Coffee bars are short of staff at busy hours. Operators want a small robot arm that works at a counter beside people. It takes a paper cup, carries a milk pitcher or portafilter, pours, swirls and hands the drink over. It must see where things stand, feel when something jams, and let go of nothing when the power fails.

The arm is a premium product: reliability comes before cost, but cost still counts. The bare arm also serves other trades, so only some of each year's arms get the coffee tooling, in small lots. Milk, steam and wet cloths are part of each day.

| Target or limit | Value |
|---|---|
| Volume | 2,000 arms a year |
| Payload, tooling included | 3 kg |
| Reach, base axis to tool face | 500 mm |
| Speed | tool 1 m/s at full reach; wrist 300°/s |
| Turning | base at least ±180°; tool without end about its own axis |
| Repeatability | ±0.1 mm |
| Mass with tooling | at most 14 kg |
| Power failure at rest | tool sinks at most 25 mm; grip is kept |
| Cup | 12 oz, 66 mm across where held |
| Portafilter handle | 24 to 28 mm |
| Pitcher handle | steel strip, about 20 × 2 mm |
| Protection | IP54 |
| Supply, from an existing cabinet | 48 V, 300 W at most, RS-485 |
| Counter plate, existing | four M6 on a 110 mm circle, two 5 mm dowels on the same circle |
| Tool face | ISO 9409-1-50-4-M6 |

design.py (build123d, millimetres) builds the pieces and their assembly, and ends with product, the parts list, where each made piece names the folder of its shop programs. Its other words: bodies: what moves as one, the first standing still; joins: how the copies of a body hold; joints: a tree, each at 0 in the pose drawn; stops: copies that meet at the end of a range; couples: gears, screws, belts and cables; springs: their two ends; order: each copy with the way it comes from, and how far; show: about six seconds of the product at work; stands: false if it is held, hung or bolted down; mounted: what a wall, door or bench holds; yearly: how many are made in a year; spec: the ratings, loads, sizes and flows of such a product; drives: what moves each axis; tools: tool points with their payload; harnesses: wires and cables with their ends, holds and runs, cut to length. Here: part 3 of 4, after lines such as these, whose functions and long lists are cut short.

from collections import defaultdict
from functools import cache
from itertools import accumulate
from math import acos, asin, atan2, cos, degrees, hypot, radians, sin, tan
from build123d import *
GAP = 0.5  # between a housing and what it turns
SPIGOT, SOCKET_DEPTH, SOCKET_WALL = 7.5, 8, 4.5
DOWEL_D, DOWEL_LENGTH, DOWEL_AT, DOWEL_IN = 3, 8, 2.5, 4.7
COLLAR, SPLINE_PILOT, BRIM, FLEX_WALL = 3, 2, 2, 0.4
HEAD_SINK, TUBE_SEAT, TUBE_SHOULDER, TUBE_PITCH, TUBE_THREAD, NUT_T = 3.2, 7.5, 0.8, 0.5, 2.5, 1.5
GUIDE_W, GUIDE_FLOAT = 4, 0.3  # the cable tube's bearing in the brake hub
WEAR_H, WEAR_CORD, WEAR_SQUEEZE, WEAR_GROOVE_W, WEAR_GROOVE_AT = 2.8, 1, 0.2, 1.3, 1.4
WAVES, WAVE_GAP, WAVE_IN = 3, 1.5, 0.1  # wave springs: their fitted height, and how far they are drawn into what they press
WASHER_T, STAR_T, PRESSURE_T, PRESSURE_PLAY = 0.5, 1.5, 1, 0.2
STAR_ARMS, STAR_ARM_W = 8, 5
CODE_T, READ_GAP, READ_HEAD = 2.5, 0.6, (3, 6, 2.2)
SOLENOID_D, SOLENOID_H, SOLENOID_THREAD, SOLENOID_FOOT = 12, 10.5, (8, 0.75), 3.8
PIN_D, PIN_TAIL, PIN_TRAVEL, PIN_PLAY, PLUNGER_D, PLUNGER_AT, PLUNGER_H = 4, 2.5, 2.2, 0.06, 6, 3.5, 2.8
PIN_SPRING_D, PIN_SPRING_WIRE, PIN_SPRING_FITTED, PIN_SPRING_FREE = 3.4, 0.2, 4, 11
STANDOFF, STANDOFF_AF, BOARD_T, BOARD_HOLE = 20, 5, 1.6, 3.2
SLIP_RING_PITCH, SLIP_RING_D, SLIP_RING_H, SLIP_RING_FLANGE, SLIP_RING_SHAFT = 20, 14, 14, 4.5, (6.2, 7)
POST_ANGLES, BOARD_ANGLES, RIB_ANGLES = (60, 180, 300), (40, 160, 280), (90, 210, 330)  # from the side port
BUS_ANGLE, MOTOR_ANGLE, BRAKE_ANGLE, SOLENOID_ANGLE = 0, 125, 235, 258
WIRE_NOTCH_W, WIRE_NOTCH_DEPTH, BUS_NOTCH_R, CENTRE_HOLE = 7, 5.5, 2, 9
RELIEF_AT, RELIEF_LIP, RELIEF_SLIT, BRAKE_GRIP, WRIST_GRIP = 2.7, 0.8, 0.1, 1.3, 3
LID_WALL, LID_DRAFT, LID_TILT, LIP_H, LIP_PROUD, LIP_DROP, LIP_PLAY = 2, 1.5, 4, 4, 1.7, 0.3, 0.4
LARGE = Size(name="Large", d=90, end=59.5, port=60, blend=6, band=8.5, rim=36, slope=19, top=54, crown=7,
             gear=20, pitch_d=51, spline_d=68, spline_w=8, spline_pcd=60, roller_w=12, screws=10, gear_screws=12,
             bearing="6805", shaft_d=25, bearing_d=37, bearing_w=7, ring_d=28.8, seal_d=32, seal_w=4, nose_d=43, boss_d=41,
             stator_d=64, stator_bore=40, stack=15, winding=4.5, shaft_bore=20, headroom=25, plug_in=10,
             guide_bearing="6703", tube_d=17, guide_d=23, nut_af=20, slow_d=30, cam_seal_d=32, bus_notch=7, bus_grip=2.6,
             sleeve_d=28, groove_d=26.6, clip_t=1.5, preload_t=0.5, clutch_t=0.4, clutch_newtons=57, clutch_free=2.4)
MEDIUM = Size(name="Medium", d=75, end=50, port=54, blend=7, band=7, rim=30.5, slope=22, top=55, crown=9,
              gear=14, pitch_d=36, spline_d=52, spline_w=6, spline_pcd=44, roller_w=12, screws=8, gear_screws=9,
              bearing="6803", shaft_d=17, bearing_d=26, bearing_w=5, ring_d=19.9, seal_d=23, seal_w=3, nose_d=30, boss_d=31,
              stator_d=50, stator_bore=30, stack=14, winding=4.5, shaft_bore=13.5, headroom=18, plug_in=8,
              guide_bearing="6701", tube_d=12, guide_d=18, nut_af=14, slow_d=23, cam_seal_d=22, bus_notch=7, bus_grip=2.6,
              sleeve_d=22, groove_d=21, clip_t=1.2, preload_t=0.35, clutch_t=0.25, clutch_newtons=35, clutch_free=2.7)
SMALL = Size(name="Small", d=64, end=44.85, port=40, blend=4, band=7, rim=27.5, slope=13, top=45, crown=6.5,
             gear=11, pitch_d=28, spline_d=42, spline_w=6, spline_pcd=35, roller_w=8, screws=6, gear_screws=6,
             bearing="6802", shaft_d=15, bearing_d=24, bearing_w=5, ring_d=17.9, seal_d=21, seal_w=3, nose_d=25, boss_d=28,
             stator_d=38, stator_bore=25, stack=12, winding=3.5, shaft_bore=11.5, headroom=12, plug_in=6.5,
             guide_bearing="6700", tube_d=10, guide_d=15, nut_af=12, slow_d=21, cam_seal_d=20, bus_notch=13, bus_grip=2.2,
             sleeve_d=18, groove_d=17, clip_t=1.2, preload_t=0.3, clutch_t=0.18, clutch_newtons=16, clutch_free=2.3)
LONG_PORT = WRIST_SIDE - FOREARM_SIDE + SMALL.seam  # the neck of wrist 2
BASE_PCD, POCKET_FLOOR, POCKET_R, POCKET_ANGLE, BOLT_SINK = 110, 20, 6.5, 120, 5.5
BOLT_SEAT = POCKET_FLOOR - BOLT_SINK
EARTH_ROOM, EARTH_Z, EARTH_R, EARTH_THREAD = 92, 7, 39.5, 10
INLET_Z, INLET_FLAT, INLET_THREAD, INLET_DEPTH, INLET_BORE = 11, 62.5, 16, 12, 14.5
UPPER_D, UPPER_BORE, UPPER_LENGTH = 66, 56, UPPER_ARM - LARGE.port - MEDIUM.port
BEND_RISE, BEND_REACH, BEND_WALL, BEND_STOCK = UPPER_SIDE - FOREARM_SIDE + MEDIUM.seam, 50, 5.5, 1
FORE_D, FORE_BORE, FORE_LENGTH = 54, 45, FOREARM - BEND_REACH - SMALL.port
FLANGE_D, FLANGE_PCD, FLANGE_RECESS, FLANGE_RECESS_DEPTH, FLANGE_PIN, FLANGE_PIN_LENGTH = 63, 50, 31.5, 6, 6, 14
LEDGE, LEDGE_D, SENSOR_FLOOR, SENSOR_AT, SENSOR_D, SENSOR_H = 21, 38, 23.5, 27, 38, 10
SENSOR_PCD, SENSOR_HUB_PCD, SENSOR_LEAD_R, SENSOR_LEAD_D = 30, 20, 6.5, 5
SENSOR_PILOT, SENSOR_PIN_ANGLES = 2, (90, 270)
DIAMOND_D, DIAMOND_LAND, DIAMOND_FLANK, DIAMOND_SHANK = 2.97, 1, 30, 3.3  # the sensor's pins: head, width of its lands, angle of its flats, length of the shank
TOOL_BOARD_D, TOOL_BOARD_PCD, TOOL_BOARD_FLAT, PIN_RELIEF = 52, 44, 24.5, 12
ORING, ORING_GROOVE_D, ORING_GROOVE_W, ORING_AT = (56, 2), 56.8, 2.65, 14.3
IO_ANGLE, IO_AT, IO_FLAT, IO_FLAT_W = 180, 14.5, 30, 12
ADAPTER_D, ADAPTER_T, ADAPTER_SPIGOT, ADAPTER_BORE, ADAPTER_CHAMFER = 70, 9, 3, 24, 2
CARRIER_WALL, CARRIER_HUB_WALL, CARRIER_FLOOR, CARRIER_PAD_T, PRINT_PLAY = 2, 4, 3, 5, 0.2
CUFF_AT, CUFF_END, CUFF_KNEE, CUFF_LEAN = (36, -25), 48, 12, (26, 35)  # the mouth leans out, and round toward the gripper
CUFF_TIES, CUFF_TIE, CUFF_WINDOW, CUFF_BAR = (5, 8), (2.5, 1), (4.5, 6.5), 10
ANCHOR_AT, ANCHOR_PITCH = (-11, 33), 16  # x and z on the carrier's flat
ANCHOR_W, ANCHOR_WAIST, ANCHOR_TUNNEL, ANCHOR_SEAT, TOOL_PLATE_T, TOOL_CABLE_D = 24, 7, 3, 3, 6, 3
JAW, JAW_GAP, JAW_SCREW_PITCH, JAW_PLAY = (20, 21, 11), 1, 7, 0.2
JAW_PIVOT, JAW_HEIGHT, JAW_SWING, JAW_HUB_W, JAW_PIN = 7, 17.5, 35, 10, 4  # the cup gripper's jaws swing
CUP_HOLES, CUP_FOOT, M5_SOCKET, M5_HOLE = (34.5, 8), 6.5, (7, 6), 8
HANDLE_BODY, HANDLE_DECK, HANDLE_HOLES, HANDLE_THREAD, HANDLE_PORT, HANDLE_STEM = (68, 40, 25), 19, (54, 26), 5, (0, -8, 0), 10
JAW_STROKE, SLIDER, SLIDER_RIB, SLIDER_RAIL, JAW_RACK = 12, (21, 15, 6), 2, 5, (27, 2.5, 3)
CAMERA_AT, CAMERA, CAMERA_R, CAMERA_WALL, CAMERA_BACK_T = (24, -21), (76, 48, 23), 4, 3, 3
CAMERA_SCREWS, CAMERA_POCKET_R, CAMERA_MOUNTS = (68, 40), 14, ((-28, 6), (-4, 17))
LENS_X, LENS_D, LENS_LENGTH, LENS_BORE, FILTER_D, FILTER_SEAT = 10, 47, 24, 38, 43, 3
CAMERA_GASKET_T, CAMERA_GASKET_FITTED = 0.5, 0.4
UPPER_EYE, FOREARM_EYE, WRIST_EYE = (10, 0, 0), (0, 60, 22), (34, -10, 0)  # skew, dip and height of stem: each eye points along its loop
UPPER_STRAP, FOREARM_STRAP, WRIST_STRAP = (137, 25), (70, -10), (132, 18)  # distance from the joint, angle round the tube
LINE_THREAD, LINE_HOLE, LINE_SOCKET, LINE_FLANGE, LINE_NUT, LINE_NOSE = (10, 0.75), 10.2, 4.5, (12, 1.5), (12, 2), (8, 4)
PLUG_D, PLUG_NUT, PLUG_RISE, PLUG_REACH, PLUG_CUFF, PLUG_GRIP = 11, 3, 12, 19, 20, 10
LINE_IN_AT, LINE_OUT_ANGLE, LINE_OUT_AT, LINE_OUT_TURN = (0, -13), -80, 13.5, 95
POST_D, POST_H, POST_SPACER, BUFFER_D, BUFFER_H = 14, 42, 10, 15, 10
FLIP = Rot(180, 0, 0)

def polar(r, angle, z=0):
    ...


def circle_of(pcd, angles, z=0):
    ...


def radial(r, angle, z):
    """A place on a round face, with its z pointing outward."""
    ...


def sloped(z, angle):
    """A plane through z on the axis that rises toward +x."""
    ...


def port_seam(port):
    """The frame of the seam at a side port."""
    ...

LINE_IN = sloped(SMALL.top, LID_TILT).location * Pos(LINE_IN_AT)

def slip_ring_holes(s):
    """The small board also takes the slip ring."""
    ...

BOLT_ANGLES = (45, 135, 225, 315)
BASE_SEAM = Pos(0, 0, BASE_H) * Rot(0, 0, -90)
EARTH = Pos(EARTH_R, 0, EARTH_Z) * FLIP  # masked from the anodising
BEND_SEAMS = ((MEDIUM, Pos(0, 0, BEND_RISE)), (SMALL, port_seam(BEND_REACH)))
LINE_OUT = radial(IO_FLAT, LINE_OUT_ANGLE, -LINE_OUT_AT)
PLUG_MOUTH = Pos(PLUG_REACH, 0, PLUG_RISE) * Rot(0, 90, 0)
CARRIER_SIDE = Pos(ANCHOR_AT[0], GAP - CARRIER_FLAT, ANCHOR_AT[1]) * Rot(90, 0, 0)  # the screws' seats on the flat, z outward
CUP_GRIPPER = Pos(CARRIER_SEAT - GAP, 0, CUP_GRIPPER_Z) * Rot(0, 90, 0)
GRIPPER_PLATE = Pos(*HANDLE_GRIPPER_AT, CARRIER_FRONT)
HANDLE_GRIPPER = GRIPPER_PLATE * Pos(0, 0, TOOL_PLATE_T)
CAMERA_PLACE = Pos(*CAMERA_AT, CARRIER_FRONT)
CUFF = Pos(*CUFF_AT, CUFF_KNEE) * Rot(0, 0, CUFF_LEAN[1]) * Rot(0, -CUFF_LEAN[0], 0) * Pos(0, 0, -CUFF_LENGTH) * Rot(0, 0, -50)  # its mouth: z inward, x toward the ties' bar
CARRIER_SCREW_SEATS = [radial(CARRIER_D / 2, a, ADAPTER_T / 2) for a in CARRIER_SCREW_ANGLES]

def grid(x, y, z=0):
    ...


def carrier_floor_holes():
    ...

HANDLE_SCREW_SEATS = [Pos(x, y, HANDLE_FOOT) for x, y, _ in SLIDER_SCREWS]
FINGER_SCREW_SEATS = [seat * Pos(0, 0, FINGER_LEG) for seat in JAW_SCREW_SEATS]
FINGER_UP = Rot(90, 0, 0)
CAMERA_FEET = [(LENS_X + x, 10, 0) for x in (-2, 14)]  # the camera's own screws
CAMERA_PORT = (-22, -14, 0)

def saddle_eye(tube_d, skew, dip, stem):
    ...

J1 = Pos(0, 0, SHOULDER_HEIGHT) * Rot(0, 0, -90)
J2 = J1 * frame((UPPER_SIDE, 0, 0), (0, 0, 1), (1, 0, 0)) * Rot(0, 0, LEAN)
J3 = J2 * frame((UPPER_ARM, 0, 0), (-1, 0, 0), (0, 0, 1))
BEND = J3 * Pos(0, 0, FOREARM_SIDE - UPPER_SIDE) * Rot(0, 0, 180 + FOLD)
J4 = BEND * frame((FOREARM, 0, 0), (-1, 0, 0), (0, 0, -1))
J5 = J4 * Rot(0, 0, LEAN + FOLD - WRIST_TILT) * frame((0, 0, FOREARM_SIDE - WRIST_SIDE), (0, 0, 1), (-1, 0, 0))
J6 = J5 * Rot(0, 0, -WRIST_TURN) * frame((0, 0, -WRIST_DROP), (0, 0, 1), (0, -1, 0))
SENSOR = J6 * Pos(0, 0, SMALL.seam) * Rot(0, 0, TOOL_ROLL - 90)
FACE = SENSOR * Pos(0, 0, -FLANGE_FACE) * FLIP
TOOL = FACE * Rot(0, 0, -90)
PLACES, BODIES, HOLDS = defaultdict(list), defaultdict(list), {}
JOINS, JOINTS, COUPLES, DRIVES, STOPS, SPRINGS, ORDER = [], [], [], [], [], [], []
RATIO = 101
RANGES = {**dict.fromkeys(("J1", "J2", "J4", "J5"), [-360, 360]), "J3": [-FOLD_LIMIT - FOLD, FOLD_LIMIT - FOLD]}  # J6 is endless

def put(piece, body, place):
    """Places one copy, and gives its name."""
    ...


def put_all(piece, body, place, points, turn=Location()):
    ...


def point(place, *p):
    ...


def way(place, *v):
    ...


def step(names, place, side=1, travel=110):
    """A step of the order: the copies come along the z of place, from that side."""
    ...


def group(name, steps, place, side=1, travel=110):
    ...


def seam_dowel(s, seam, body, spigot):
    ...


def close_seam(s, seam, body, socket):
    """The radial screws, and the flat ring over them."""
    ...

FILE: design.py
def joint(name, s, at, tee, case, output, seam, case_moves, rated, peak, speed):
    """One joint module. case: the body of its housing; output: that of its flange, which sits in seam. Gives the copies that others refer to."""
    rotor, catch, clutch, size = f"{name} rotor", f"{name} brake pin", f"{name} slip clutch", s.name
    up, out = (lambda z: at * Pos(0, 0, z)), (lambda z: seam * Pos(0, 0, z - s.seam))
    house = put(tee, case, at)
    seal, coil = put(f"{size} shaft seal", case, up(s.seal)), put(f"{size} stator", case, up(s.stator))
    shaft, magnets = put(f"{size} rotor shaft", rotor, at), put(f"{size} rotor magnets", rotor, up(s.stator))
    front, rear = ([put(f"{size} motor bearing outer", case, up(z)), put(f"{size} motor bearing inner", rotor, up(z))] for z in (s.front, s.rear))
    preload, plate = put(f"{size} preload spring", case, up(s.rear + s.bearing_w)), put(f"{size} rear plate", case, up(s.plate))
    latch = at * Pos(polar(s.pin_r, SOLENOID_ANGLE, s.deck))
    pocket = latch * Pos(0, 0, PLUNGER_AT - PIN_SPRING_FITTED)
    solenoid, pin, spring = put("Brake solenoid", case, latch), put("Brake pin", catch, latch), put("Brake pin spring", case, pocket)
    posts = lambda piece, angles, z: [put(piece, case, at * Rot(0, 0, a) * Pos(s.pcd / 2, 0, z)) for a in angles]
    # The lid stands on pillars of its own, so that nothing that pushes it moves the board's encoder heads.
    lower, pillars = posts("Board post", BOARD_ANGLES, s.deck), posts("Lid pillar" if s is LARGE else f"{size} lid pillar", POST_ANGLES, s.deck)
    upper = posts("Board screw", BOARD_ANGLES, s.board + BOARD_T)
    cam, spline = put(f"{size} wave generator", rotor, up(s.spline + 1)), put(f"{size} circular spline", output, out(s.spline))
    gear = [put(f"{size} flexspline", case, up(s.brim)), put(f"{size} output bearing outer", case, up(s.roller + GAP)),
            put(f"{size} output bearing inner", output, out(s.roller)), spline, cam]
    wear, cord = (put(f"{size} {piece}", case, up(s.seam + COLLAR - WEAR_H + z)) for piece, z in (("wear ring", 0), ("joint O-ring", WEAR_GROOVE_AT)))
    flange, conduit = put(f"{size} output flange", output, seam), put(f"{size} cable tube", output, out(s.tube))
    lip, liner = put(f"{size} inner seal", output, out(s.spline) * FLIP), put(f"{size} grommet", output, out(s.seam - SPIGOT) * FLIP)
    guide = [put(f"{size} guide bearing outer", rotor, up(s.guide)), put(f"{size} guide bearing inner", output, out(s.guide))]
    hub, star = put(f"{size} brake hub", rotor, up(s.clutch)), put(f"{size} brake star", clutch, up(s.star) * Rot(0, 0, SOLENOID_ANGLE + 180 / STAR_ARMS))
    washers = [put(f"{size} friction washer", rotor, up(z)) for z in (s.clutch - WASHER_T, s.star - WASHER_T)]
    keyed_plates = [put(f"{size} pressure plate", rotor, up(z)) for z in (s.wave + WAVE_GAP, s.wave - PRESSURE_T)]
    wave, clip = put(f"{size} clutch spring", rotor, up(s.wave)), put(f"{size} retaining ring", rotor, up(s.clutch + s.clip_at))
    fast, slow = put(f"{size} motor encoder ring", rotor, up(s.code)), put(f"{size} output encoder ring", output, out(s.code))
    nut, board = put(f"{size} tube nut", output, out(s.code + CODE_T)), put(f"{size} drive board", case, up(s.board))
    heads = [put(f"{kind} encoder head", case, at * Rot(0, 0, angle) * Pos(r, 0, s.board)) for kind, (r, angle) in s.heads.items()]
    JOINS.extend([[a, b, "press"] for a, b in ((seal, house), (front[1], shaft), (rear[1], shaft), (cam, shaft), (hub, shaft), (conduit, flange), (lip, flange), (liner, flange))])
    JOINS.extend([[a, b, "glue"] for a, b in ((coil, house), (front[0], house), (magnets, shaft), (fast, hub))])
    JOINS.extend([[clip, hub, "snap"], *([head, board, "solder"] for head in heads)])
    steps = [
        {"put": [house]}, step(seal, at), step(coil, at),
        # Both bearings are pressed on by their inner rings, on the bench. The front one then passes through the stator and slides into its seat, where it is bonded.
        *group(f"{name} rotor", [{"put": [shaft]}, step(magnets, at), step(front, at, -1), step(rear, at)], at), step(preload, at),
        *group(f"{name} rear plate", [{"put": [plate]}, step([solenoid, pin, spring], at), step(lower, at), step(pillars, at)], at),
        step(put_all("Plate screw", case, at, circle_of(2 * s.rib_r, RIB_ANGLES, s.deck)), at),
        # Hub and wave generator are pressed on while the shaft's other end lies open on an anvil: no force passes a bearing.
        *group(f"{name} brake", [{"put": [hub]}, *[step(p, at, -1, 20) for p in (washers[0], star, washers[1], keyed_plates[0], wave, keyed_plates[1], clip)], step(fast, at)], at),
        step(gear, at, -1),
        step(put_all(f"Gear screw {s.roller_w + 8}", case, at, circle_of(s.pcd, s.gear_angles, s.roller + GAP), FLIP), at, -1),
        *group(f"{name} outer seal", [{"put": [wear]}, step(cord, at, travel=10)], at, -1),
        *group(f"{name} output", [{"put": [flange]}, step(conduit, at), step(lip, at), step(liner, at, -1)], at, -1),
        step(put_all(f"Gear screw {2 * s.spline_w + 4}", output, seam, circle_of(s.spline_pcd, s.spline_angles, HEAD_SINK - SPIGOT), FLIP), at, -1),
        step(guide, at), step(slow, at), step(nut, at),
        *group(f"{name} board", [{"put": [board]}, step(heads, at, -1)], at), step(upper, at)]
    on, moves = (output, case) if case_moves else (case, output)
    axis = {"at": point(up(s.roller + s.roller_w / 2)), "axis": way(at)}
    JOINTS.extend([{"name": name, "type": "hinge", "on": on, "moves": moves, **axis, **({"range": RANGES[name]} if name in RANGES else {})},
                   {"name": rotor, "type": "hinge", "on": case, "moves": rotor, "at": point(up(s.floor)), "axis": way(at)},
                   {"name": clutch, "type": "hinge", "on": rotor, "moves": clutch, "at": point(up(s.star)), "axis": way(at), "holds_by": [washers[1], star]},
                   {"name": catch, "type": "slide", "on": case, "moves": catch, "at": point(latch), "axis": way(at), "range": [0, PIN_TRAVEL]}])
    COUPLES.append({"follows": rotor, "drive": name, "ratio": -RATIO if case_moves else RATIO, "between": [cam, spline], "unit": True})
    # Without power the spring lifts the pin between the star's arms. Between the hub's flange and a keyed plate, on two linings (friction 0.35),
    # the star then slips at 64, 32 or 12 N m at the joint, or 80, 40 and 16 with the gear's losses; the gears bear 147, 70 and 25 N m for a moment.
    # The spring gives 0.26 N with the pin out and 0.38 N with it in. The solenoid pulls 0.85 N over the full gap on 48 V for 50 ms, and holds at a quarter of that voltage.
    DRIVES.extend([{"joint": name, "by": [coil, magnets], "rated": rated, "peak": peak, "speed": speed, "brake": True},
                   {"joint": catch, "by": [solenoid, pin], "rated": 0.8, "peak": 0.85, "speed": 200}])
    STOPS.extend({"joint": catch, "at": end, "between": [pin, solenoid]} for end in (0, PIN_TRAVEL))
    SPRINGS.append({"copy": spring, "from": [case, point(pocket)], "to": [catch, point(pocket, 0, 0, PIN_SPRING_FITTED)]})
    return dict(name=name, size=s, at=at, case=case, output=output, seam=seam, housing=house, flange=flange, tube=conduit, board=board, stator=coil,
                solenoid=solenoid, plate=plate, posts=upper, steps=[*steps, seam_dowel(s, seam, output, flange)])


def grip_wires(j):
    """Slit grommets go round the laid wires and into the board. Two take pull and twist off the bus's plugs; one keeps the brake's lead away from the star."""
    s, steps = j["size"], []
    relief = {"J4": "Small relief grommet", "J5": "Wrist relief grommet", "J6": "Wrist relief grommet"}.get(j["name"], "Relief grommet")
    grips = [("brake", "Brake lead grommet", BRAKE_ANGLE, s.disc_d / 2, -RELIEF_AT), ("relief", relief, BUS_ANGLE, s.disc_d / 2, -RELIEF_AT),
             ("centre", "Small centre grommet" if s is SMALL else "Centre grommet", 0, 0, 0)]
    for kind, piece, angle, r, hole in grips[:2] if j["name"] == "J6" else grips:
        place = j["at"] * Rot(0, 0, angle) * Pos(r, 0, s.board)
        rubber = put(piece, j["case"], place)
        JOINS.append([rubber, j["board"], "press"])
        HOLDS[f"{j['name']} {kind}"] = {"by": rubber, "after": rubber, "at": point(place, hole, 0, BOARD_T / 2), "along": way(place)}
        steps.append(step(rubber, place, travel=40))
    return steps


def sensor_dowels(place, pcd, z, seat):
    """The pilot alone centres the sensor: both pins bear along their pitch circle, and are free across it.
    A keyed punch presses them in from the sensor's side, until they are flush with the face at z."""
    pins = [put("Diamond pin", "tool", place * Rot(0, 0, a) * Pos(pcd / 2, 0, z) * FLIP) for a in SENSOR_PIN_ANGLES]
    JOINS.extend([pin, seat, "press"] for pin in pins)
    return step(pins, place, -1, 40)


def close_lid(j):
    s, at, case = j["size"], j["at"], j["case"]
    seats = circle_of(s.pcd, POST_ANGLES, s.lid_seat + LID_WALL)
    # On the shoulder, a spacer takes the place of one pillar's screw. The hose post stands on it, on a rubber foot that gives way at about 12 N.
    foot = at * Pos(seats.pop(0)) if j["name"] == "J1" else None
    post = [step(put(piece, case, foot * Pos(0, 0, z)), at, travel=20)
            for piece, z in ((f"Standoff {POST_SPACER}", 0), ("Post buffer", POST_SPACER), ("Hose post", POST_SPACER + BUFFER_H)) if foot is not None]
    if j["name"] == "J4":
        seat = at * LINE_IN
        cover = group("J4 lid", [{"put": [put("Socket lid", case, at)]}, step(put("Line socket", case, seat), seat, travel=20),
                                 step(put("Line socket nut", case, seat * Pos(0, 0, -LID_WALL - LINE_NUT[1])), seat, -1, 30)], at, travel=50)
    else:
        cover = [step(put(f"{s.name} lid", case, at), at, travel=50)]
    return [step(put(f"{s.name} lid gasket", case, at * sloped(s.rim, s.slope).location), at, travel=50), *cover, step(put_all("Lid screw", case, at, seats), at, travel=20), *post]


def gripper(job, place, height, screw, seats, motion, travel, rated, peak, speed):
    """A gripper with its fingers. Racks and pinions keep the two jaws in step."""
    name, sleeves = f"{job.lower()} gripper", job == "Cup"
    body, sides = put(f"{job} gripper body", "tool", place), (name, f"{name} second jaw")
    tops = [place * Rot(0, 0, a) * Pos(0, 0, height) for a in (0, 180)]
    jaws, steps = [put(f"{job} gripper {kind} jaw", side, top) for kind, side, top in zip(("piston", "follower"), sides, tops)], []
    for side, top, jaw in zip(sides, tops, jaws):
        core, outward = put(f"{job} finger", side, top * FINGER_UP), top * Rot(0, 90, 0)
        soft = [put("Finger sleeve", side, top * FINGER_UP)] if sleeves else []
        JOINS.extend([sleeve, core, "overmould"] for sleeve in soft)
        steps += group(f"{side} finger", [{"put": [core]}, step(soft, top)], top, travel=30) if sleeves else [step(core, top, travel=30)]
        steps += [step([put(screw, side, top * seat) for seat in seats], top * seats[0], travel=16 if sleeves else 50)]
        line = {"at": point(top, JAW_PIVOT, 0, -JAW[2]), "axis": way(top, 0, 1, 0)} if motion == "hinge" else {"at": point(top), "axis": way(outward)}
        JOINTS.append({"name": side, "type": motion, "on": "tool", "moves": side, **line, "range": [0, travel]})
        STOPS.extend({"joint": side, "at": end, "between": [jaw, body]} for end in (0, travel))
    COUPLES.append({"follows": sides[1], "drive": name, "ratio": 1, "between": jaws[::-1], "unit": True})
    DRIVES.append({"joint": name, "by": [body, jaws[0]], "rated": rated, "peak": peak, "speed": speed})
    return [body, *jaws], steps


SEAMS = {"J1": BASE_SEAM, "J2": J1 * port_seam(LARGE.port), "upper foot": J2 * port_seam(LARGE.port), "upper head": J3 * port_seam(MEDIUM.port),
         "J3": BEND * BEND_SEAMS[0][1], "forearm foot": BEND * BEND_SEAMS[1][1], "forearm head": J4 * port_seam(SMALL.port),
         "J4": J5 * port_seam(LONG_PORT), "J5": J6 * port_seam(SMALL.port), "J6": SENSOR}
INLET, IO = radial(INLET_FLAT, 90, INLET_Z), SENSOR * radial(IO_FLAT, IO_ANGLE, -IO_AT)

ORDER += [{"put": [put("Base", "base", Location())]}, step(put("Arm socket", "base", INLET), INLET, travel=30), step(put("Earth screw", "base", EARTH), EARTH, travel=20)]
# "rated" is the limit of each gear's mean torque; their limits for repeated peaks are 82, 36 and 11 N m.
ARM = [joint("J1", LARGE, J1, "Large housing", "shoulder", "base", SEAMS["J1"], True, 49, 56, 180),
       joint("J2", LARGE, J2, "Large housing", "upper arm", "shoulder", SEAMS["J2"], True, 49, 56, 180),
       joint("J3", MEDIUM, J3, "Medium housing", "upper arm", "forearm", SEAMS["J3"], False, 14, 28, 180),
       joint("J4", SMALL, J4, "Small housing", "forearm", "wrist 1", SEAMS["J4"], False, 8.9, 11, 360),
       joint("J5", SMALL, J5, "Long neck housing", "wrist 1", "wrist 2", SEAMS["J5"], False, 8.9, 11, 360),
       joint("J6", SMALL, J6, "Small housing", "wrist 2", "tool", SEAMS["J6"], False, 8.9, 11, 360)]

# The slip ring stands on the board of J6, and the cable tube turns its rotor by the grommet
SLIP_RING = J6 * Pos(0, 0, SMALL.board + BOARD_T)
SLIP_RING_DRIVER = put("Small grommet", "tool", J6 * Pos(0, 0, SMALL.tube + SMALL.tube_length))
LAST_BOARD = next(s for s in ARM[5]["steps"] if s.get("group") == "J6 board")
ARM[5]["steps"].insert(ARM[5]["steps"].index(LAST_BOARD), step(SLIP_RING_DRIVER, J6))
LAST_BOARD["steps"] += [
    step([put("Slip ring case", "wrist 2", SLIP_RING), put("Slip ring rotor", "tool", SLIP_RING)], J6),
    step(put_all("Slip ring screw", "wrist 2", J6 * Pos(0, 0, SMALL.board), slip_ring_holes(SMALL), FLIP), J6, -1)]
JOINS += [["Slip ring rotor-1", SLIP_RING_DRIVER, "press"], [SLIP_RING_DRIVER, ARM[5]["tube"], "press"]]


def add_joint(j, seam, side):
    return group(j["name"], j["steps"], SEAMS[seam], side, 30)


def add_tube(piece, body, foot, head, small):
    link, big = put(piece, body, SEAMS[foot]), LARGE if small is MEDIUM else SMALL
    return group(piece, [{"put": [link]}, seam_dowel(big, SEAMS[foot], body, link), seam_dowel(small, SEAMS[head], body, link)], SEAMS[foot], 1, 20)


ORDER += [
    *add_joint(ARM[0], "J1", 1), *close_seam(LARGE, SEAMS["J1"], "base", "Base-1"),
    *add_joint(ARM[1], "J2", 1), *close_seam(LARGE, SEAMS["J2"], "shoulder", ARM[0]["housing"]),
    *add_tube("Upper tube", "upper arm", "upper foot", "upper head", MEDIUM), *close_seam(LARGE, SEAMS["upper foot"], "upper arm", ARM[1]["housing"]),
    *add_joint(ARM[2], "upper head", -1), *close_seam(MEDIUM, SEAMS["upper head"], "upper arm", ARM[2]["housing"]),
    step(put("Elbow bend", "forearm", BEND), BEND, -1, 30), *close_seam(MEDIUM, SEAMS["J3"], "forearm", "Elbow bend-1"),
    *add_tube("Forearm tube", "forearm", "forearm foot", "forearm head", SMALL), *close_seam(SMALL, SEAMS["forearm foot"], "forearm", "Elbow bend-1"),
    *add_joint(ARM[3], "forearm head", -1), *close_seam(SMALL, SEAMS["forearm head"], "forearm", ARM[3]["housing"]),
    *add_joint(ARM[4], "J4", -1), *close_seam(SMALL, SEAMS["J4"], "wrist 1", ARM[4]["housing"]),
    *add_joint(ARM[5], "J5", -1), *close_seam(SMALL, SEAMS["J5"], "wrist 2", ARM[5]["housing"]),
    *group("flange", [
        {"put": [put("Sensor housing", "tool", SENSOR)]}, sensor_dowels(SENSOR, SENSOR_PCD, -SENSOR_FLOOR, "Sensor housing-1"),
        step(put("Force sensor", "tool", SENSOR * Pos(0, 0, -SENSOR_AT - SENSOR_H)), SENSOR, -1),
        step(put_all("Tool screw", "tool", SENSOR, circle_of(SENSOR_PCD, BOLT_ANGLES, -SENSOR_FLOOR)), SENSOR),
        step(put("Tool board", "tool", SENSOR * Pos(0, 0, -LEDGE)), SENSOR),
        step(put_all("Board screw", "tool", SENSOR, circle_of(TOOL_BOARD_PCD, RIB_ANGLES, BOARD_T - LEDGE)), SENSOR),
        step(put("Tool socket", "tool", IO), IO, travel=20), step(put("Socket cap", "tool", IO * Pos(0, 0, 2)), IO, travel=20),
        step(put("Line socket", "tool", SENSOR * LINE_OUT), SENSOR * LINE_OUT, travel=20),
        *group("tool face", [{"put": [put("Tool flange", "tool", FACE)]}, sensor_dowels(FACE, SENSOR_HUB_PCD, -FLANGE_RECESS_DEPTH, "Tool flange-1"),
                             step(put("Flange seal", "tool", FACE * Pos(0, 0, -ORING_AT)), FACE, -1, 10)], FACE),
        step(put_all("Tool screw", "tool", FACE, circle_of(SENSOR_HUB_PCD, BOLT_ANGLES, -FLANGE_RECESS_DEPTH)), FACE)], SENSOR, -1, 30),
    *close_seam(SMALL, SEAMS["J6"], "tool", "Sensor housing-1"),
    *[s for j in ARM for s in grip_wires(j) + close_lid(j)],
    *[{"put": [put("Base bolt", "base", Pos(polar(BASE_PCD / 2, a, BOLT_SEAT)))], "path": [[0, 0, 30], list(polar(60, a))]} for a in BOLT_ANGLES]]
BASE_BOLTS = [copy for copy in BODIES["base"] if copy.startswith("Base bolt")]

# Tooling
# Both grippers are servos: each stops at the size that it is given, or at the set force, and its worm holds without power.
CUP_TORQUE, JAW_FORCE = 0.35, 50  # the most that they give; both jaws' forces count at the handle gripper's joint
CUP_UNIT, CUP_FINGERS = gripper("Cup", TOOL * CUP_GRIPPER, JAW_HEIGHT + JAW[2], "Finger screw", FINGER_SCREW_SEATS, "hinge", JAW_SWING, CUP_TORQUE, CUP_TORQUE, 90)
HANDLE_UNIT, HANDLE_FINGERS = gripper("Handle", TOOL * HANDLE_GRIPPER, HANDLE_BODY[2], "Gear screw 20", HANDLE_SCREW_SEATS, "slide", JAW_STROKE, 2 * JAW_FORCE, 2 * JAW_FORCE, 20)
EYE, SIDE = TOOL * CAMERA_PLACE, TOOL * CARRIER_SIDE
EYE_FLOOR, EYE_CASE = EYE * Pos(0, 0, CAMERA_BACK_T), EYE * Pos(0, 0, CAMERA_BACK_T + CAMERA_GASKET_FITTED)
ANCHOR = SIDE * Pos(0, 0, -ANCHOR_SEAT) * FLIP
ORDER += [
    # The dowel is pressed in flush on the bench, and slides into the tool flange.
    *group("adapter", [{"put": [put("Tool adapter", "tool", TOOL)]}, step(put("Flange dowel", "tool", FACE * Pos(FLANGE_PCD / 2, 0, ADAPTER_T - FLANGE_PIN_LENGTH)), FACE, travel=20)], FACE, travel=20),
    step(put_all("Adapter screw", "tool", FACE, circle_of(FLANGE_PCD, BOLT_ANGLES, ADAPTER_T)), FACE, travel=30),
    *group("tooling", [
        {"put": [put("Tool carrier", "tool", TOOL)]},
        step(CUP_UNIT, TOOL * CUP_GRIPPER), step(put_all("Gear screw 16", "tool", TOOL * CUP_GRIPPER, grid(*CUP_HOLES, CUP_FOOT)), TOOL * CUP_GRIPPER),
        {"put": put_all("Gripper nut", "tool", TOOL * CUP_GRIPPER, grid(*CUP_HOLES, -CARRIER_PAD_T), FLIP), "path": [way(TOOL, -15, 0, 0), way(TOOL, 0, 0, -70)]}, *CUP_FINGERS,
        *group("handle gripper", [
            {"put": [put("Gripper plate", "tool", TOOL * GRIPPER_PLATE)]}, step(HANDLE_UNIT, TOOL),
            step(put_all("Gripper screw", "tool", TOOL * GRIPPER_PLATE, grid(*HANDLE_HOLES), FLIP), TOOL, -1), *HANDLE_FINGERS], TOOL),
        *group("camera", [
            {"put": [put("Camera back", "tool", EYE)]}, step(put("Camera", "tool", EYE_FLOOR), EYE),
            step(put("Camera gasket", "tool", EYE_FLOOR), EYE), step(put("Camera case", "tool", EYE_CASE), EYE),
            step(put_all("Camera screw", "tool", EYE, grid(*CAMERA_SCREWS) + CAMERA_FEET, FLIP), EYE, -1),
            step(put("Lens filter", "tool", EYE_CASE * Pos(LENS_X, 0, CAMERA[2] + LENS_LENGTH)), EYE),
            step(put("Camera plug", "tool", EYE * Pos(CAMERA_PORT)), EYE, -1)], EYE),
        step(put_all("Mount screw", "tool", TOOL * Pos(0, 0, -CARRIER_FLOOR), carrier_floor_holes(), FLIP), TOOL, -1),
        {"put": [put("Cable anchor", "tool", ANCHOR)], "path": [way(SIDE, 0, 0, -5), way(TOOL, 0, 0, -70)]},
        step(put_all("Tool screw", "tool", SIDE, grid(ANCHOR_PITCH, ANCHOR_PITCH)), SIDE, travel=20)], TOOL, 1, 30),
    *[step(put("Seam screw", "tool", TOOL * seat), TOOL * seat, travel=15) for seat in CARRIER_SCREW_SEATS]]
JOINS += [["Flange dowel-1", "Tool adapter-1", "press"], ["Lens filter-1", "Camera case-1", "glue"],
          ["Camera plug-1", "Camera-1", "press"]]  # plugged in by hand, and held by its contacts

# Hose saddles
SADDLES = {}
for kind, limb, body, link, d, (along, angle), aim in (("Upper", "Upper", "upper arm", J2, UPPER_D, UPPER_STRAP, UPPER_EYE), ("Forearm", "Forearm", "forearm", BEND, FORE_D, FOREARM_STRAP, FOREARM_EYE),
                                                       ("Wrist", "Forearm", "forearm", BEND, FORE_D, WRIST_STRAP, WRIST_EYE)):
    place = link * port_seam(along) * Rot(0, 0, angle)
    saddle, tie, eye = put(f"{kind} hose saddle", body, place), put(f"{limb} strap", body, place), place * saddle_eye(d, *aim)
    SADDLES[f"saddle {len(SADDLES) + 1}"] = {"by": saddle, "at": point(eye), "along": way(eye)}
    JOINS += [[tie, f"{limb} tube-1", "tie"], [tie, saddle, "tie"]]
    ORDER += [step(saddle, place * Rot(0, 90, 0), travel=10), {"put": [tie], "in_place": "tied"}]
PLUGS = [seat * Pos(0, 0, LINE_FLANGE[1]) * Rot(0, 0, turn) for seat, turn in ((SENSOR * LINE_OUT, LINE_OUT_TURN), (J4 * LINE_IN, 180))]
ORDER += [step(put("Hose plug", body, place), place, travel=15) for body, place in zip(("tool", "forearm"), PLUGS)]
for z, turn in zip(CUFF_TIES, (FLIP, Location())):
    tie = put("Cuff tie", "tool", TOOL * CUFF * Pos(0, 0, z) * turn)
    JOINS.append([tie, "Tool carrier-1", "tie"])
    ORDER.append({"put": [tie], "in_place": "tied"})


# ======== Wiring
# 48 V, 6.3 A: from the control cabinet, which ramps it up, has a 6.3 A fuse and the braking resistor, and whose stop button slows the arm and then cuts it, to the arm socket;
#   on in AWG20 to J3; behind a 3 A fuse there to J4; behind a 2 A fuse on each wrist's board to the next, and through the slip ring to the tool board, which has 1 A.
#   The fuses are time-lag, and each supply and brake wire is entered with the current of the fuse before it. The socket's fifth pin earths the base.
# RS-485: beside the two supply wires, from board to board through each cable tube; it ends in 120 ohms in the cabinet and on the tool board.
# On each drive board: 48 V, held by 141, 94 or 47 uF and clamped from 57 V, by a bridge of six FETs and socket J3 to the motor (4.3, 2.3 and 1.8 A rms at top torque),
#   and by a 0.75 A fuse, socket J4 and two switches in series to the brake's solenoid (0.5 A to pull, 0.13 A to hold), which drops in without power;
#   12 V 0.3 A, by a switch, to the gate driver; 3.3 V 0.25 A to both processors, the bus and both encoder heads, which sit on the board.
#   Each processor measures the three phase currents, the supply and both angles, and either alone stops the motor and drops the brake; both do so above 55 V and at any unexpected torque.
#   When the supply fails, the bridge first brakes the motor by shorting its windings.
# On the tool board: 24 V 0.6 A and six signals to the tool socket, 3.3 V and a serial pair to the force sensor.
# The tool line, from the counter: 24 V behind a 1 A fuse, which the stop button cuts too, and RS-485 to both grippers (0.3 and 0.4 A); 24 V behind a 0.25 A fuse and
#   one Ethernet pair (100BASE-T1) to the camera. It lies in the outer hose as far as wrist 1, beside the bus through J4 and J5 and the slip ring, and in hose again on the tool.
HARNESSES, BRAKE_FUSE = [], 0.75
FLANGE = {"board": "Tool board-1"}


def socket_of(j, ref):
    """A joint's leads are threaded and pinned on the bench. Up to wrist 1 the next joint's bus comes in through the port with its plug on: over a large board, or through a small one's notch."""
    alike = {"keyed": "by length: each lead reaches only its own socket"} if j in ARM and ref in ("J1", "J2") else {}
    passes = j in ARM[:4] and ref == "J2" and j["size"] is not MEDIUM
    return {"board": j["board"], "ref": ref, "fitted_in_place": not passes, **alike}


def lead(copy, place, by="lead", **more):
    """Wires that leave a unit along the z of place."""
    return {"on": copy, "by": by, "at": point(place), "out": way(place), "row": way(place, 0, 1, 0), **more}


PLUG_TO_RELIEF, PLUG_TO_CENTRE = {LARGE: 40, MEDIUM: 37, SMALL: 24}, {LARGE: 48, MEDIUM: 41, SMALL: 32}
# Free between the grips of each joint that turns once each way: 1310, 1470, 1890 and 2060 degrees a metre, where loose AWG20 and AWG24 flex wires bear 2500 and 3400.
TWIST_LENGTH = {"J1": 275, "J2": 245, "J4": 190, "J5": 175}
WRIST_LOOP = ((25, -4, -1), (24, -12, -4), (26, -11, -13), (27, 0, -16), (28, 12, -12), (29, 15, 0), (29, 8, 12))  # in J5 and J6 the slack lies under the rear plate, away from the brake


def pin_to_pin(first, last, wires):
    return [[net, f"{first}.{pin}", f"{last}.{pin}", kind, amps] for pin, (net, kind, amps) in enumerate(wires, 1)]


def harness(name, after, first, last, via, wires, **cover):
    """via: free lengths, points and holds between the two ends."""
    HARNESSES.append({"name": name, "after": after, "ends": {"a": first, "b": last}, "holds": {k: hold for k, hold in HOLDS.items() if k in via}, "runs": [{"via": ["a", *via, "b"], **cover}],
                      "wires": pin_to_pin("a", "b", wires)})
    return HARNESSES[-1]


def bus_wires(awg, amps, plus):
    """Four fine-stranded wires. Within the upper arm and at the slip ring they are a twisted quad, with the data pair across one diagonal; through a joint they lie loose, and each twists by itself."""
    power = [(net, f"AWG{awg} PTFE flex {colour}", amps) for net, colour in ((plus, "red"), ("GND", "black"))]
    return power + [(net, f"AWG{max(awg, 22)} PTFE flex {colour}", 0.05) for net, colour in (("BUS_A", "white"), ("BUS_B", "blue"))]


def bus(name, after, first, last, via, awg, amps, plus="+48V", **cover):
    return harness(name, after, first, last, via, bus_wires(awg, amps, plus), **cover)


def over_the_board(j):
    s = j["size"]
    return point(j["at"], -s.sockets["J1"][0] / 2, 0, s.top - 5)


def down_the_tube(j):
    s, at = j["size"], j["at"]
    return [point(at, 0, 0, s.board - 10), point(at, 0, 0, s.seam - SPIGOT)]


def over_the_edge(j, ref):
    """From a socket through its notch in the board."""
    s, at = j["size"], j["at"]
    (r, angle), notch = s.sockets[ref], s.disc_d / 2 - 2.5
    return [point(at, *polar((r + notch) / 2, angle, s.top - 7)), point(at, *polar(notch, angle, s.board + 4)), point(at, *polar(notch, angle, s.board - 3))]


def out_of_the_port(j):
    s, at = j["size"], j["at"]
    return [point(at, s.disc_d / 2 - 1.5, 0, s.deck + 3), point(at, s.port - SPIGOT + 1, 0, 0)]


def round_the_port(j, r, near, far):
    """The service loop: from the relief grommet once round the port's axis, and in toward it. It winds and unwinds as the joint in that port turns."""
    turn = ((45, 1), (90, 1), (135, 1), (180, 1), (225, 1), (270, 0.9), (315, 0.5))
    return [point(j["at"], near + (far - near) * a / 360, k * r * sin(radians(a)), k * r * cos(radians(a))) for a, k in turn]


def from_port(j):
    return [PLUG_TO_RELIEF[j["size"]], over_the_edge(j, "J2")[0], f"{j['name']} relief"]


def from_shaft(j):
    return [PLUG_TO_CENTRE[j["size"]], over_the_board(j), f"{j['name']} centre"]


def toward(stretch):
    """The same stretch, from its hold to its plug."""
    return [stretch[2], *stretch[:2]]


INLET_BUS = bus("Base to J1", "@J1", lead("Arm socket-1", INLET * Pos(0, 0, 3 - INLET_DEPTH) * FLIP, pitch=2), socket_of(ARM[0], "J1"),
                [TWIST_LENGTH["J1"], *[point(Pos(polar(17, 90 + a, INLET_Z + a / 6))) for a in range(60, 360, 60)], *down_the_tube(ARM[0])[::-1], *toward(from_shaft(ARM[0]))], 20, 6.3)
INLET_BUS["ends"]["earth"] = {"on": "Earth screw-1", "by": "ring M4", "at": point(EARTH), "out": [-1, 0, 0], "row": way(EARTH)}
INLET_BUS["runs"].append(["a", 75, [4, 20, EARTH_Z + 1], "earth"])
INLET_BUS["wires"].append(["PE", "a.5", "earth.1", "AWG20 PTFE green-yellow"])
bus("J1 to J2", "@J2", socket_of(ARM[0], "J2"), socket_of(ARM[1], "J1"),
    [*from_port(ARM[0]), TWIST_LENGTH["J2"], *round_the_port(ARM[0], 23, 44, 48), *down_the_tube(ARM[1])[::-1], *toward(from_shaft(ARM[1]))], 20, 6.3)
bus("J2 to J3", "@J3", socket_of(ARM[1], "J2"), socket_of(ARM[2], "J2"),
    [*from_port(ARM[1]), 232, *out_of_the_port(ARM[1]), *out_of_the_port(ARM[2])[::-1], *toward(from_port(ARM[2]))], 20, 6.3, cover="twisted")
bus("J3 to J4", "@J4", socket_of(ARM[2], "J1"), socket_of(ARM[3], "J2"),
    [*from_shaft(ARM[2]), 326, *down_the_tube(ARM[2]), point(BEND, 10, 0, 10), point(BEND, BEND_REACH, 0, 0), *out_of_the_port(ARM[3])[::-1], *toward(from_port(ARM[3]))], 22, 3, "FUSED>+48V")

TOOL_LINE = (("GRIP_24V", "red", 1), ("GRIP_0V", "black", 1), ("GRIP_A", "white", 0.05), ("GRIP_B", "blue", 0.05),
             ("CAM_24V", "brown", 0.25), ("CAM_0V", "grey", 0.25), ("CAM_P", "green", 0.02), ("CAM_N", "yellow", 0.02))
LINE_WIRES, WRIST_BUS = [(net, f"AWG30 PTFE flex {colour}", amps) for net, colour, amps in TOOL_LINE], bus_wires(24, 2, "FUSED>+48V")

LID_LOOP = ((3, -15, 33), (10, -17, 33), (15, -12, 36), (12, -7, 39), (5, -3, 40), (1, 0, 36))  # lets the lid of J4 be held off
SOLDER_CUPS = Pos(0, 0, -LINE_SOCKET) * FLIP
HARNESSES.append({
    "name": "Wrist", "after": "@J6",
    "ends": {"J4 out": socket_of(ARM[3], "J1"), "J5 in": socket_of(ARM[4], "J2"), "J5 out": socket_of(ARM[4], "J1"), "J6 in": socket_of(ARM[5], "J2"),
             "socket": lead("Line socket-2", J4 * LINE_IN * SOLDER_CUPS, "solder", pitch=0.8), "ring": lead("Slip ring case-1", SLIP_RING * radial(SLIP_RING_D / 2, 50, SLIP_RING_H - 3), pitch=0.8)},
    "holds": {name: HOLDS[name] for name in ("J4 centre", "J5 relief", "J5 centre", "J6 relief")},
    "runs": [["J4 out", *from_shaft(ARM[3]), TWIST_LENGTH["J4"], *down_the_tube(ARM[3]), point(J5, 44, 0, 0), *[point(J5, *p) for p in WRIST_LOOP], *toward(from_port(ARM[4])), "J5 in"],
             ["J5 out", *from_shaft(ARM[4]), TWIST_LENGTH["J5"], *down_the_tube(ARM[4]), *[point(J6, *p) for p in WRIST_LOOP], *toward(from_port(ARM[5])), "J6 in"],
             ["socket", 62, *[point(J4, *p) for p in LID_LOOP], "J4 centre"],
             ["J5 relief", 50, point(J5, 23, 5, 36), point(J5, 14, 9, 38), point(J5, 4, 4, 36), "J5 centre"],
             ["J6 relief", 36, point(J6, 23, 6, 35), point(J6, 13, 11, 37), "ring"]],
    "wires": pin_to_pin("J4 out", "J5 in", WRIST_BUS) + pin_to_pin("J5 out", "J6 in", WRIST_BUS) + pin_to_pin("socket", "ring", LINE_WIRES)})
bus("J6 to slip ring", "@J6", lead("Slip ring case-1", SLIP_RING * radial(SLIP_RING_D / 2, 180, SLIP_RING_H - 1), pitch=1.2), socket_of(ARM[5], "J1"), [14], 26, 2, "FUSED", cover="twisted")
ROTOR_END, ROTOR_BUS = SLIP_RING * Pos(0, 0, -SLIP_RING_SHAFT[1]) * FLIP, pin_to_pin("rotor", "board", bus_wires(26, 2, "FUSED"))
HARNESSES.append({
    "name": "Slip ring to tool", "after": "@J6",
    "ends": {"rotor": lead("Slip ring rotor-1", ROTOR_END, pins={str(k + 1): point(ROTOR_END, *polar(1.7, 30 * k)) for k in range(len(ROTOR_BUS + LINE_WIRES))}),
             "board": socket_of(FLANGE, "J1"), "socket": lead("Line socket-1", SENSOR * LINE_OUT * SOLDER_CUPS, "solder", pitch=0.8)},
    "holds": {"fork": {"at": point(SENSOR, 0, 0, -2), "along": way(SENSOR, 0, 0, -1)}},
    "runs": [["rotor", 70, "fork"], {"via": ["fork", 60, point(SENSOR, 0, -2, 8 - LEDGE), "board"], "cover": "twisted"}, ["fork", 60, "socket"]],
    "wires": ROTOR_BUS + [[net, f"rotor.{len(ROTOR_BUS) + pin}", f"socket.{pin}", kind, amps] for pin, (net, kind, amps) in enumerate(LINE_WIRES, 1)]})
# These two leads reach out over the rim, where their plugs go on, and then lie in a loop above the board.
harness("Tool socket", "Tool socket-1", lead("Tool socket-1", IO * Pos(0, 0, -5) * FLIP, pitch=0.8), socket_of(FLANGE, "J2"),
        [48, *[point(SENSOR, x, y, -IO_AT + 2) for x, y in ((-21, 5), (-19, 14), (-13, 16), (-12, 10), (-16, 4))]],
        [(net, f"AWG30 PTFE {colour}", 0.6 if net in ("+24V", "DO1", "DO0", "GND") else 0.05) for net, colour in
         zip(("AI2", "AI3", "DI1", "DI0", "+24V", "DO1", "DO0", "GND"), ("white", "brown", "green", "yellow", "grey", "pink", "blue", "red"))])
harness("Force sensor", "Tool board-1", lead("Force sensor-1", SENSOR * Pos(SENSOR_LEAD_R, 0, -SENSOR_AT), pitch=0.8), socket_of(FLANGE, "J3"),
        [55, point(SENSOR, SENSOR_LEAD_R, 0, BOARD_T - LEDGE), *[point(SENSOR, x, y, -IO_AT + 2) for x, y in ((6, 6), (6, 17), (12, 18), (13, 10), (12, 3))]],
        [(net, f"AWG30 PTFE {colour}", 0.03) for net, colour in zip(("+3V3", "GND", "FT_TX", "FT_RX"), ("red", "black", "white", "blue"))])
for j in ARM:
    s, at = j["size"], j["at"]
    awg, amps, to_motor, to_brake = {LARGE: (20, 4.3, 75, (23, 27)), MEDIUM: (22, 2.3, 70, (21, 25)), SMALL: (24, 1.8, 58, (20, 23))}[s]
    winding = at * Rot(0, 0, MOTOR_ANGLE) * Pos(s.stator_d / 2 - 3, 0, s.stator + s.stack + s.winding)
    harness(f"{j['name']} motor", j["posts"][0], lead(j["stator"], winding, pitch=1.4), socket_of(j, "J3"),
            [to_motor, point(winding, 2, 0, 6), point(at, *polar(s.disc_d / 2 - 1.5, MOTOR_ANGLE, s.deck + 5)), *over_the_edge(j, "J3")[::-1]],
            [(net, f"AWG{awg} PTFE {colour}", amps) for net, colour in zip("UVW", ("red", "white", "black"))])
    harness(f"{j['name']} brake", j["posts"][0], lead(j["solenoid"], at * Pos(polar(s.pin_r, SOLENOID_ANGLE)) * radial(SOLENOID_D / 2, SOLENOID_ANGLE - 70, s.deck + 4), pitch=1.2),
            socket_of(j, "J4"), [to_brake[0], f"{j['name']} brake", to_brake[1]], [("COIL", "AWG28 PTFE red", BRAKE_FUSE), ("BRAKE", "AWG28 PTFE black", BRAKE_FUSE)])

# The corrugated hose comes out of the counter beside the base and lies on it at first; it passes over the shoulder behind the post, and runs along both arms.
# Its first loop has the slack for a whole turn of J1 and J2 each way. Its second stands out along the elbow's axis, and swings over as the elbow folds the other way.
# Its third is a drip loop under the plug on wrist 1; the length on the tool turns with the tool. So no hose crosses J4, J5 or J6
HOSE_START = {"by": "open", "at": [63, 54, 8], "out": [-0.1, 0.99, 0.09]}
HOSE_LOOPS = {"shoulder": (945, (92, 141, 13), (124, 221, 18), (153, 294, 35), (147, 360, 80), (107, 370, 140), (60, 330, 190), (31, 250, 218), (31, 171, 232),
                           (32, 94, 233), (24, 19, 228), (-17, -48, 226)),
              "elbow": (368, (-70, -74, 326), (-39, -50, 366), (-26, -5, 397), (-42, 47, 406), (-84, 75, 382), (-110, 62, 345)),
              "wrist": (343, (-109, 12, 208), (-90, 20, 165), (-79, 26, 125), (-90, 27, 89), (-128, 27, 71), (-166, 28, 89), (-177, 28, 128)),
              "tool": (187, (-191, -70, 93), (-192, -84, 123), (-197, -112, 135), (-215, -145, 131), (-235, -155, 119))}  # free length, and its way


def hose_end(k):
    """A hose's plug, and the grip of its cuff."""
    mouth = PLUGS[k - 1] * PLUG_MOUTH
    return (lead(f"Line socket-{k}", mouth * Pos(0, 0, -PLUG_GRIP), "M8 8", drawn=f"Hose plug-{k}", fitted_in_place=True),
            {"by": f"Hose plug-{k}", "at": point(mouth, 0, 0, -2), "along": way(mouth)})


def line_cable(mm2, d, first, last, circuits, pins):
    return {"kind": f"2x2x{mm2} screened twisted pair robot cable", "d": d, "from": first, "to": last,
            "cores": [[TOOL_LINE[k - 1][0], str(k), str(pin), *TOOL_LINE[k - 1][1:]] for k, pin in zip(circuits, pins)]}


(TOOL_PLUG, TOOL_PLUG_CUFF), (ARM_PLUG, ARM_PLUG_CUFF) = hose_end(1), hose_end(2)
GRIP_PINS, CAMERA_PINS = (1, 2, 3, 4), (5, 6, 7, 8)
HARNESSES += [
    {"name": "Tool hose", "ends": {"counter": HOSE_START, "plug": ARM_PLUG}, "holds": {**SADDLES, "plug cuff": ARM_PLUG_CUFF},
     "runs": [{"via": ["counter", *HOSE_LOOPS["shoulder"], "saddle 1", *HOSE_LOOPS["elbow"], "saddle 2", 78, "saddle 3", *HOSE_LOOPS["wrist"], "plug cuff"], "cover": "light grey conduit 12"},
              ["plug cuff", PLUG_GRIP - 2, "plug"]],
     "cables": [line_cable(0.14, 4, "counter", "plug", pins, pins) for pins in (GRIP_PINS, CAMERA_PINS)]},
    {"name": "Carrier hose",
     "ends": {"plug": TOOL_PLUG, "camera": lead("Camera-1", TOOL * Pos(*CUFF_AT, CUFF_END) * FLIP, "M8 4", drawn="Camera plug-1", fitted_in_place=True),
              "cup": lead("Cup gripper body-1", TOOL * CUP_GRIPPER * Pos(0, 0, -M5_SOCKET[1]) * FLIP * Rot(0, 0, 90), "M5 4", after="Cable anchor-1", exit=way(TOOL, 0, -0.7, 0.7)),
              "handle": lead("Handle gripper body-1", TOOL * HANDLE_GRIPPER * Pos(HANDLE_PORT) * Pos(0, 0, -HANDLE_STEM) * FLIP, "M5 4", after="Cable anchor-1")},
     "holds": {"plug cuff": TOOL_PLUG_CUFF, "cuff": {"by": "Cuff tie-2", "at": point(TOOL * CUFF, 0, 0, CUFF_TIES[1]), "along": way(TOOL * CUFF)},
               "anchor": {"tie": "Cable anchor-1", "after": "Cable anchor-1", "at": point(ANCHOR, 0, 0, TOOL_PLATE_T + TOOL_CABLE_D / 2), "along": way(ANCHOR, -1, 0, 0)}},
     "runs": [["plug", PLUG_GRIP - 2, "plug cuff"], {"via": ["plug cuff", *HOSE_LOOPS["tool"], "cuff"], "cover": "light grey conduit 12"},
              ["cuff", 70, "anchor", 54, "handle"], ["cuff", 48, "camera"], ["cuff", 48, "cup"]],
     "cables": [line_cable(0.08, TOOL_CABLE_D, "plug", unit, circuits, GRIP_PINS) for unit, circuits in (("cup", GRIP_PINS), ("handle", GRIP_PINS), ("camera", CAMERA_PINS))]}]


# ======== Bill of materials
GREY, BLUE, BRIGHT = "#7b7b7d paint", "#8db4dc plastic", "aluminium"
ALU, DIE_ALU, STAINLESS = "aluminium 6061-T6", "aluminium A380", ("stainless steel 303", "stainless steel")


def thread(d, pitch, place, length, male=False):
    """A thread that runs from place along its -z."""
    return {"male": male, "d": d, "pitch": pitch, "from": point(place), "to": point(place, 0, 0, -length)}


def m3(places, length):
    return [thread(3, 0.5, p if isinstance(p, Location) else Pos(p), length) for p in places]


def bought(name, material, finish, grams, **more):
    return {"bought": name, "material": material, "finish": finish, "grams": grams, **more}


MADE = {"Base": (ALU, BRIGHT), "Upper tube": (ALU, BRIGHT), "Forearm tube": (ALU, BRIGHT), "Elbow bend": ("aluminium A356", GREY), "Long neck housing": (DIE_ALU, GREY),
        "Sensor housing": (ALU, BRIGHT), "Tool flange": (ALU, BRIGHT), "Tool board": ("FR4", "green plastic"), "Tool adapter": (ALU, BRIGHT),
        "Socket lid": ("PP", BLUE), "Tool carrier": ("resin", "#77797d plastic"), "Cup finger": (ALU, BRIGHT), "Finger sleeve": ("silicone", "#8f8a7e plastic"), "Handle finger": (ALU, BRIGHT),
        "Camera case": (ALU, BRIGHT), "Camera back": (ALU, BRIGHT), "Camera gasket": ("rubber EPDM", "black rubber"),
        "Gripper plate": (ALU, BRIGHT), "Cable anchor": (ALU, BRIGHT), "Hose post": (ALU, BRIGHT),
        **dict.fromkeys(("Lid pillar", "Medium lid pillar", "Small lid pillar", "Board post"), STAINLESS),
        **{f"{kind} hose saddle": ("resin", "#85878a plastic") for kind in ("Upper", "Forearm", "Wrist")}}
BOUGHT = {}
# Grams of stator, magnets, wave generator, flexspline, circular spline, inner and outer bearing ring; the motor's rating
for s, grams, motor in ((LARGE, (265, 66, 55, 40, 90, 130, 160), "0.8 Nm 3100 rpm 5 A"), (MEDIUM, (165, 37, 26, 30, 46, 92, 130), "0.45 Nm 3100 rpm 3 A"),
                        (SMALL, (71, 18, 15, 23, 33, 45, 70), "0.2 Nm 6100 rpm 2.5 A")):
    n = s.name
    # The gasket's foam is closed-cell EPDM
    MADE |= {f"{n} housing": (DIE_ALU, GREY), f"{n} lid": ("PP", BLUE), f"{n} lid gasket": ("foam", "black rubber"), f"{n} flat ring": ("rubber NBR", "black rubber"),
             f"{n} wear ring": ("PTFE", "black plastic"), f"{n} output flange": STAINLESS, f"{n} cable tube": STAINLESS,
             f"{n} rotor shaft": ("alloy steel 42CrMo4", "steel"), f"{n} rear plate": (ALU, BRIGHT), f"{n} brake hub": ("free-cutting steel 11SMnPb30", "steel"),
             f"{n} brake star": ("spring steel", "steel"), f"{n} pressure plate": ("spring steel", "steel"),
             f"{n} friction washer": ("phenolic laminate", "#6b4a2b plastic"), f"{n} drive board": ("FR4", "green plastic")}
    motor = f"frameless servo motor {s.stator_d} x {s.stack}, 48 V {motor}"
    gear = f"strain wave reducer size {s.gear}, 101:1, {'high-torque ' * (s is MEDIUM)}hat type, with crossed roller bearing {s.roller_d} x {s.roller_w}"
    BOUGHT |= {f"{n} stator": bought(motor, "steel", "copper", grams[0]), f"{n} rotor magnets": bought(motor, "steel", "blackened steel", grams[1]),
               **{f"{n} {part}": bought(gear, "steel", "steel", g) for part, g in
                  zip(("wave generator", "flexspline", "circular spline", "output bearing inner", "output bearing outer"), grams[2:])},
               f"{n} motor bearing inner": {"bought": f"BEARING {s.bearing}"}, f"{n} motor bearing outer": {"bought": f"BEARING {s.bearing}"},
               f"{n} shaft seal": bought(f"shaft lip seal {s.shaft_d} x {s.seal_d} x {s.seal_w}, NBR", "rubber NBR", "black rubber", 1.5),
               f"{n} preload spring": bought(f"wave spring washer for a {s.bearing_d} bore, 30 N at {WAVE_GAP}, free height 2.3", "spring steel", "steel", round(s.preload_t * s.bearing_d / 25, 1), flexible=True),
               f"{n} clutch spring": bought(f"wave spring washer for a {s.sleeve_d} shaft, {s.clutch_newtons} N at {WAVE_GAP}, free height {s.clutch_free}", "spring steel", "steel",
                                            round(s.clutch_t * s.sleeve_d / 9, 1), flexible=True),
               f"{n} inner seal": bought(f"shaft lip seal {s.stub_d} x {s.cam_seal_d} x {s.seal_w}, NBR", "rubber NBR", "black rubber", 1.5),
               f"{n} joint O-ring": {"bought": f"ORING {s.wear_d - 2 * WEAR_CORD}x{WEAR_CORD}"},
               **{f"{n} guide bearing {part}": bought(f"thin ball bearing {s.guide_bearing} ZZ, {s.tube_d} x {s.guide_d} x {GUIDE_W}", "steel", "steel", round(s.guide_d / 12, 1)) for part in ("inner", "outer")},
               f"{n} tube nut": bought(f"thin panel nut M{s.tube_d} x {TUBE_PITCH}, {s.nut_af} across flats", "brass", "chrome", round(s.nut_af / 17, 1),
                                       threads=[thread(s.tube_d, TUBE_PITCH, Pos(0, 0, NUT_T), NUT_T)]),
               f"{n} grommet": bought(f"ribbed sleeve grommet for a {s.tube_bore} hole", "rubber NBR", "black rubber", 0.3),
               f"{n} retaining ring": bought(f"circlip DIN 471, {s.sleeve_d} x {s.clip_t}", "spring steel", "blackened steel", 1.8),
               f"{n} motor encoder ring": bought(f"magnetic encoder ring {s.code_d} x {s.slow_d + 3}", "steel", "dark grey plastic", 4),
               f"{n} output encoder ring": bought(f"absolute magnetic encoder ring {s.slow_d} x {s.tube_d}", "steel", "dark grey plastic", 4)}
    BOUGHT[f"{n} output bearing inner"]["threads"] = m3([Pos(p) * FLIP for p in circle_of(s.spline_pcd, s.spline_angles)], s.roller_w)
SOLENOID = f"tubular pull solenoid {SOLENOID_D} x {SOLENOID_H}, 96 ohm, 12 V 1.5 W to hold and 48 V to pull, with hardened pin and return spring, free length {PIN_SPRING_FREE}"
SLIP_RING_UNIT = "capsule slip ring in a plastic case, 12 circuits, 48 V 2 A, with a pair for 100 Mbit Ethernet"
GRIPPERS = {"Cup": f"electric servo gripper with worm gearbox and encoder, two angular jaws, {JAW_SWING} degrees each, 0.05 to {CUP_TORQUE} Nm, 24 V 0.3 A, RS-485",
            "Handle": f"low-profile electric servo gripper with worm gearbox, rack and pinion, two parallel jaws, {2 * JAW_STROKE} mm stroke, {JAW_FORCE} N a jaw, 24 V 0.4 A, RS-485"}
BOUGHT |= {
    f"Standoff {POST_SPACER}": bought(f"hexagon spacer M3 x {POST_SPACER}, male and female", "steel", "zinc steel", 1.7,
                                      threads=[thread(3, 0.5, Location(), 6, male=True), *m3([(0, 0, POST_SPACER)], 7)]),
    "Output encoder head": bought("absolute magnetic encoder read head, SPI, 3.3 V", "PBT-GF30", "black plastic", 0.1),
    "Motor encoder head": bought("magnetic encoder read head, SPI, 3.3 V", "PBT-GF30", "black plastic", 0.1),
    "Brake solenoid": bought(SOLENOID, "steel", "zinc steel", 8, threads=[thread(*SOLENOID_THREAD, Location(), SOLENOID_FOOT, male=True)]),
    "Brake pin": bought(SOLENOID, "steel", "steel", 1.3), "Brake pin spring": bought(SOLENOID, "spring steel", "steel", 0.05),
    **{piece: bought(f"slit edge grommet for a {s.bus_notch} slot in a {BOARD_T} panel", "rubber NBR", "black rubber", 0.2) for piece, s in (("Relief grommet", LARGE), ("Small relief grommet", SMALL))},
    "Brake lead grommet": bought(f"slit edge grommet for a {WIRE_NOTCH_W} slot in a {BOARD_T} panel, bore {BRAKE_GRIP}", "rubber NBR", "black rubber", 0.2),
    "Wrist relief grommet": bought(f"slit edge grommet for a {SMALL.bus_notch} slot in a {BOARD_T} panel, bore {WRIST_GRIP}", "rubber NBR", "black rubber", 0.2),
    **{piece: bought(f"slit grommet for a {CENTRE_HOLE} hole, bore {grip}", "rubber NBR", "black rubber", 0.3) for piece, grip in (("Centre grommet", LARGE.bus_grip), ("Small centre grommet", WRIST_GRIP))},
    "Slip ring case": bought(SLIP_RING_UNIT, "PBT-GF30", "black plastic", 5, threads=[thread(2, 0.4, Pos(p) * FLIP, SLIP_RING_FLANGE) for p in slip_ring_holes(SMALL)]),
    "Slip ring rotor": bought(SLIP_RING_UNIT, "PBT-GF30", "black plastic", 2),
    "Force sensor": bought(f"six-axis force and torque sensor {SENSOR_D} x {SENSOR_H}, 200 N 12 Nm, with overload stops for 1000 N 40 Nm, 3.3 V", "steel", "blackened steel", 60,
                           threads=m3([*(Pos(p) * FLIP for p in circle_of(SENSOR_HUB_PCD, BOLT_ANGLES)), *circle_of(SENSOR_PCD, BOLT_ANGLES, SENSOR_H)], 6)),
    "Diamond pin": bought(f"diamond locating pin, hardened, shank {DOWEL_D} m6 x {DIAMOND_SHANK}, head {DIAMOND_D}, {DOWEL_LENGTH} long", "steel", "steel", 0.4),
    "Arm socket": bought("M12 power panel socket, L-coded, 4 pins and earth, 63 V 12 A, M16 thread, with leads", "brass", "chrome", 24, threads=[thread(INLET_THREAD, 1.5, Location(), INLET_DEPTH - 3, male=True)]),
    "Tool socket": bought("M8 panel socket, 8 pins, 30 V 1.5 A, with leads", "brass", "chrome", 5,
                          threads=[thread(8, 0.5, Location(), 5, male=True), thread(8, 1, Pos(0, 0, 7), 5, male=True)]),
    "Line socket": bought("M8 flush panel socket, 8 pins, 30 V 1.5 A, M10 thread, solder cups", "brass", "chrome", 3,
                          threads=[thread(*LINE_THREAD, Location(), LINE_SOCKET, male=True), thread(LINE_NOSE[0], 1, Pos(0, 0, LINE_FLANGE[1]), LINE_NOSE[1] + GAP)]),
    "Line socket nut": bought(f"thin panel nut M{LINE_THREAD[0]} x {LINE_THREAD[1]}, {LINE_NUT[0]} across flats", "brass", "chrome", 0.8, threads=[thread(*LINE_THREAD, FLIP, LINE_NUT[1])]),
    "Hose plug": bought("M8 angled plug, 8 pins, 30 V 1.5 A, with screw ring and cuff for corrugated conduit 12", "PA6", "#85878a plastic", 9,
                        threads=[thread(LINE_NOSE[0], 1, Location(), LINE_NOSE[1], male=True)]),
    "Socket cap": bought("screw cap for an M8 socket", "PA6", "light grey plastic", 0.4, threads=[thread(8, 1, FLIP, 5.2)]),
    "Cup gripper body": bought(GRIPPERS["Cup"], "aluminium", "#a39b86 paint", 70),
    "Handle gripper body": bought(GRIPPERS["Handle"], "aluminium", "#b5ab92 paint", 155, threads=[thread(4, 0.7, Pos(p) * FLIP, HANDLE_THREAD) for p in grid(*HANDLE_HOLES)]),
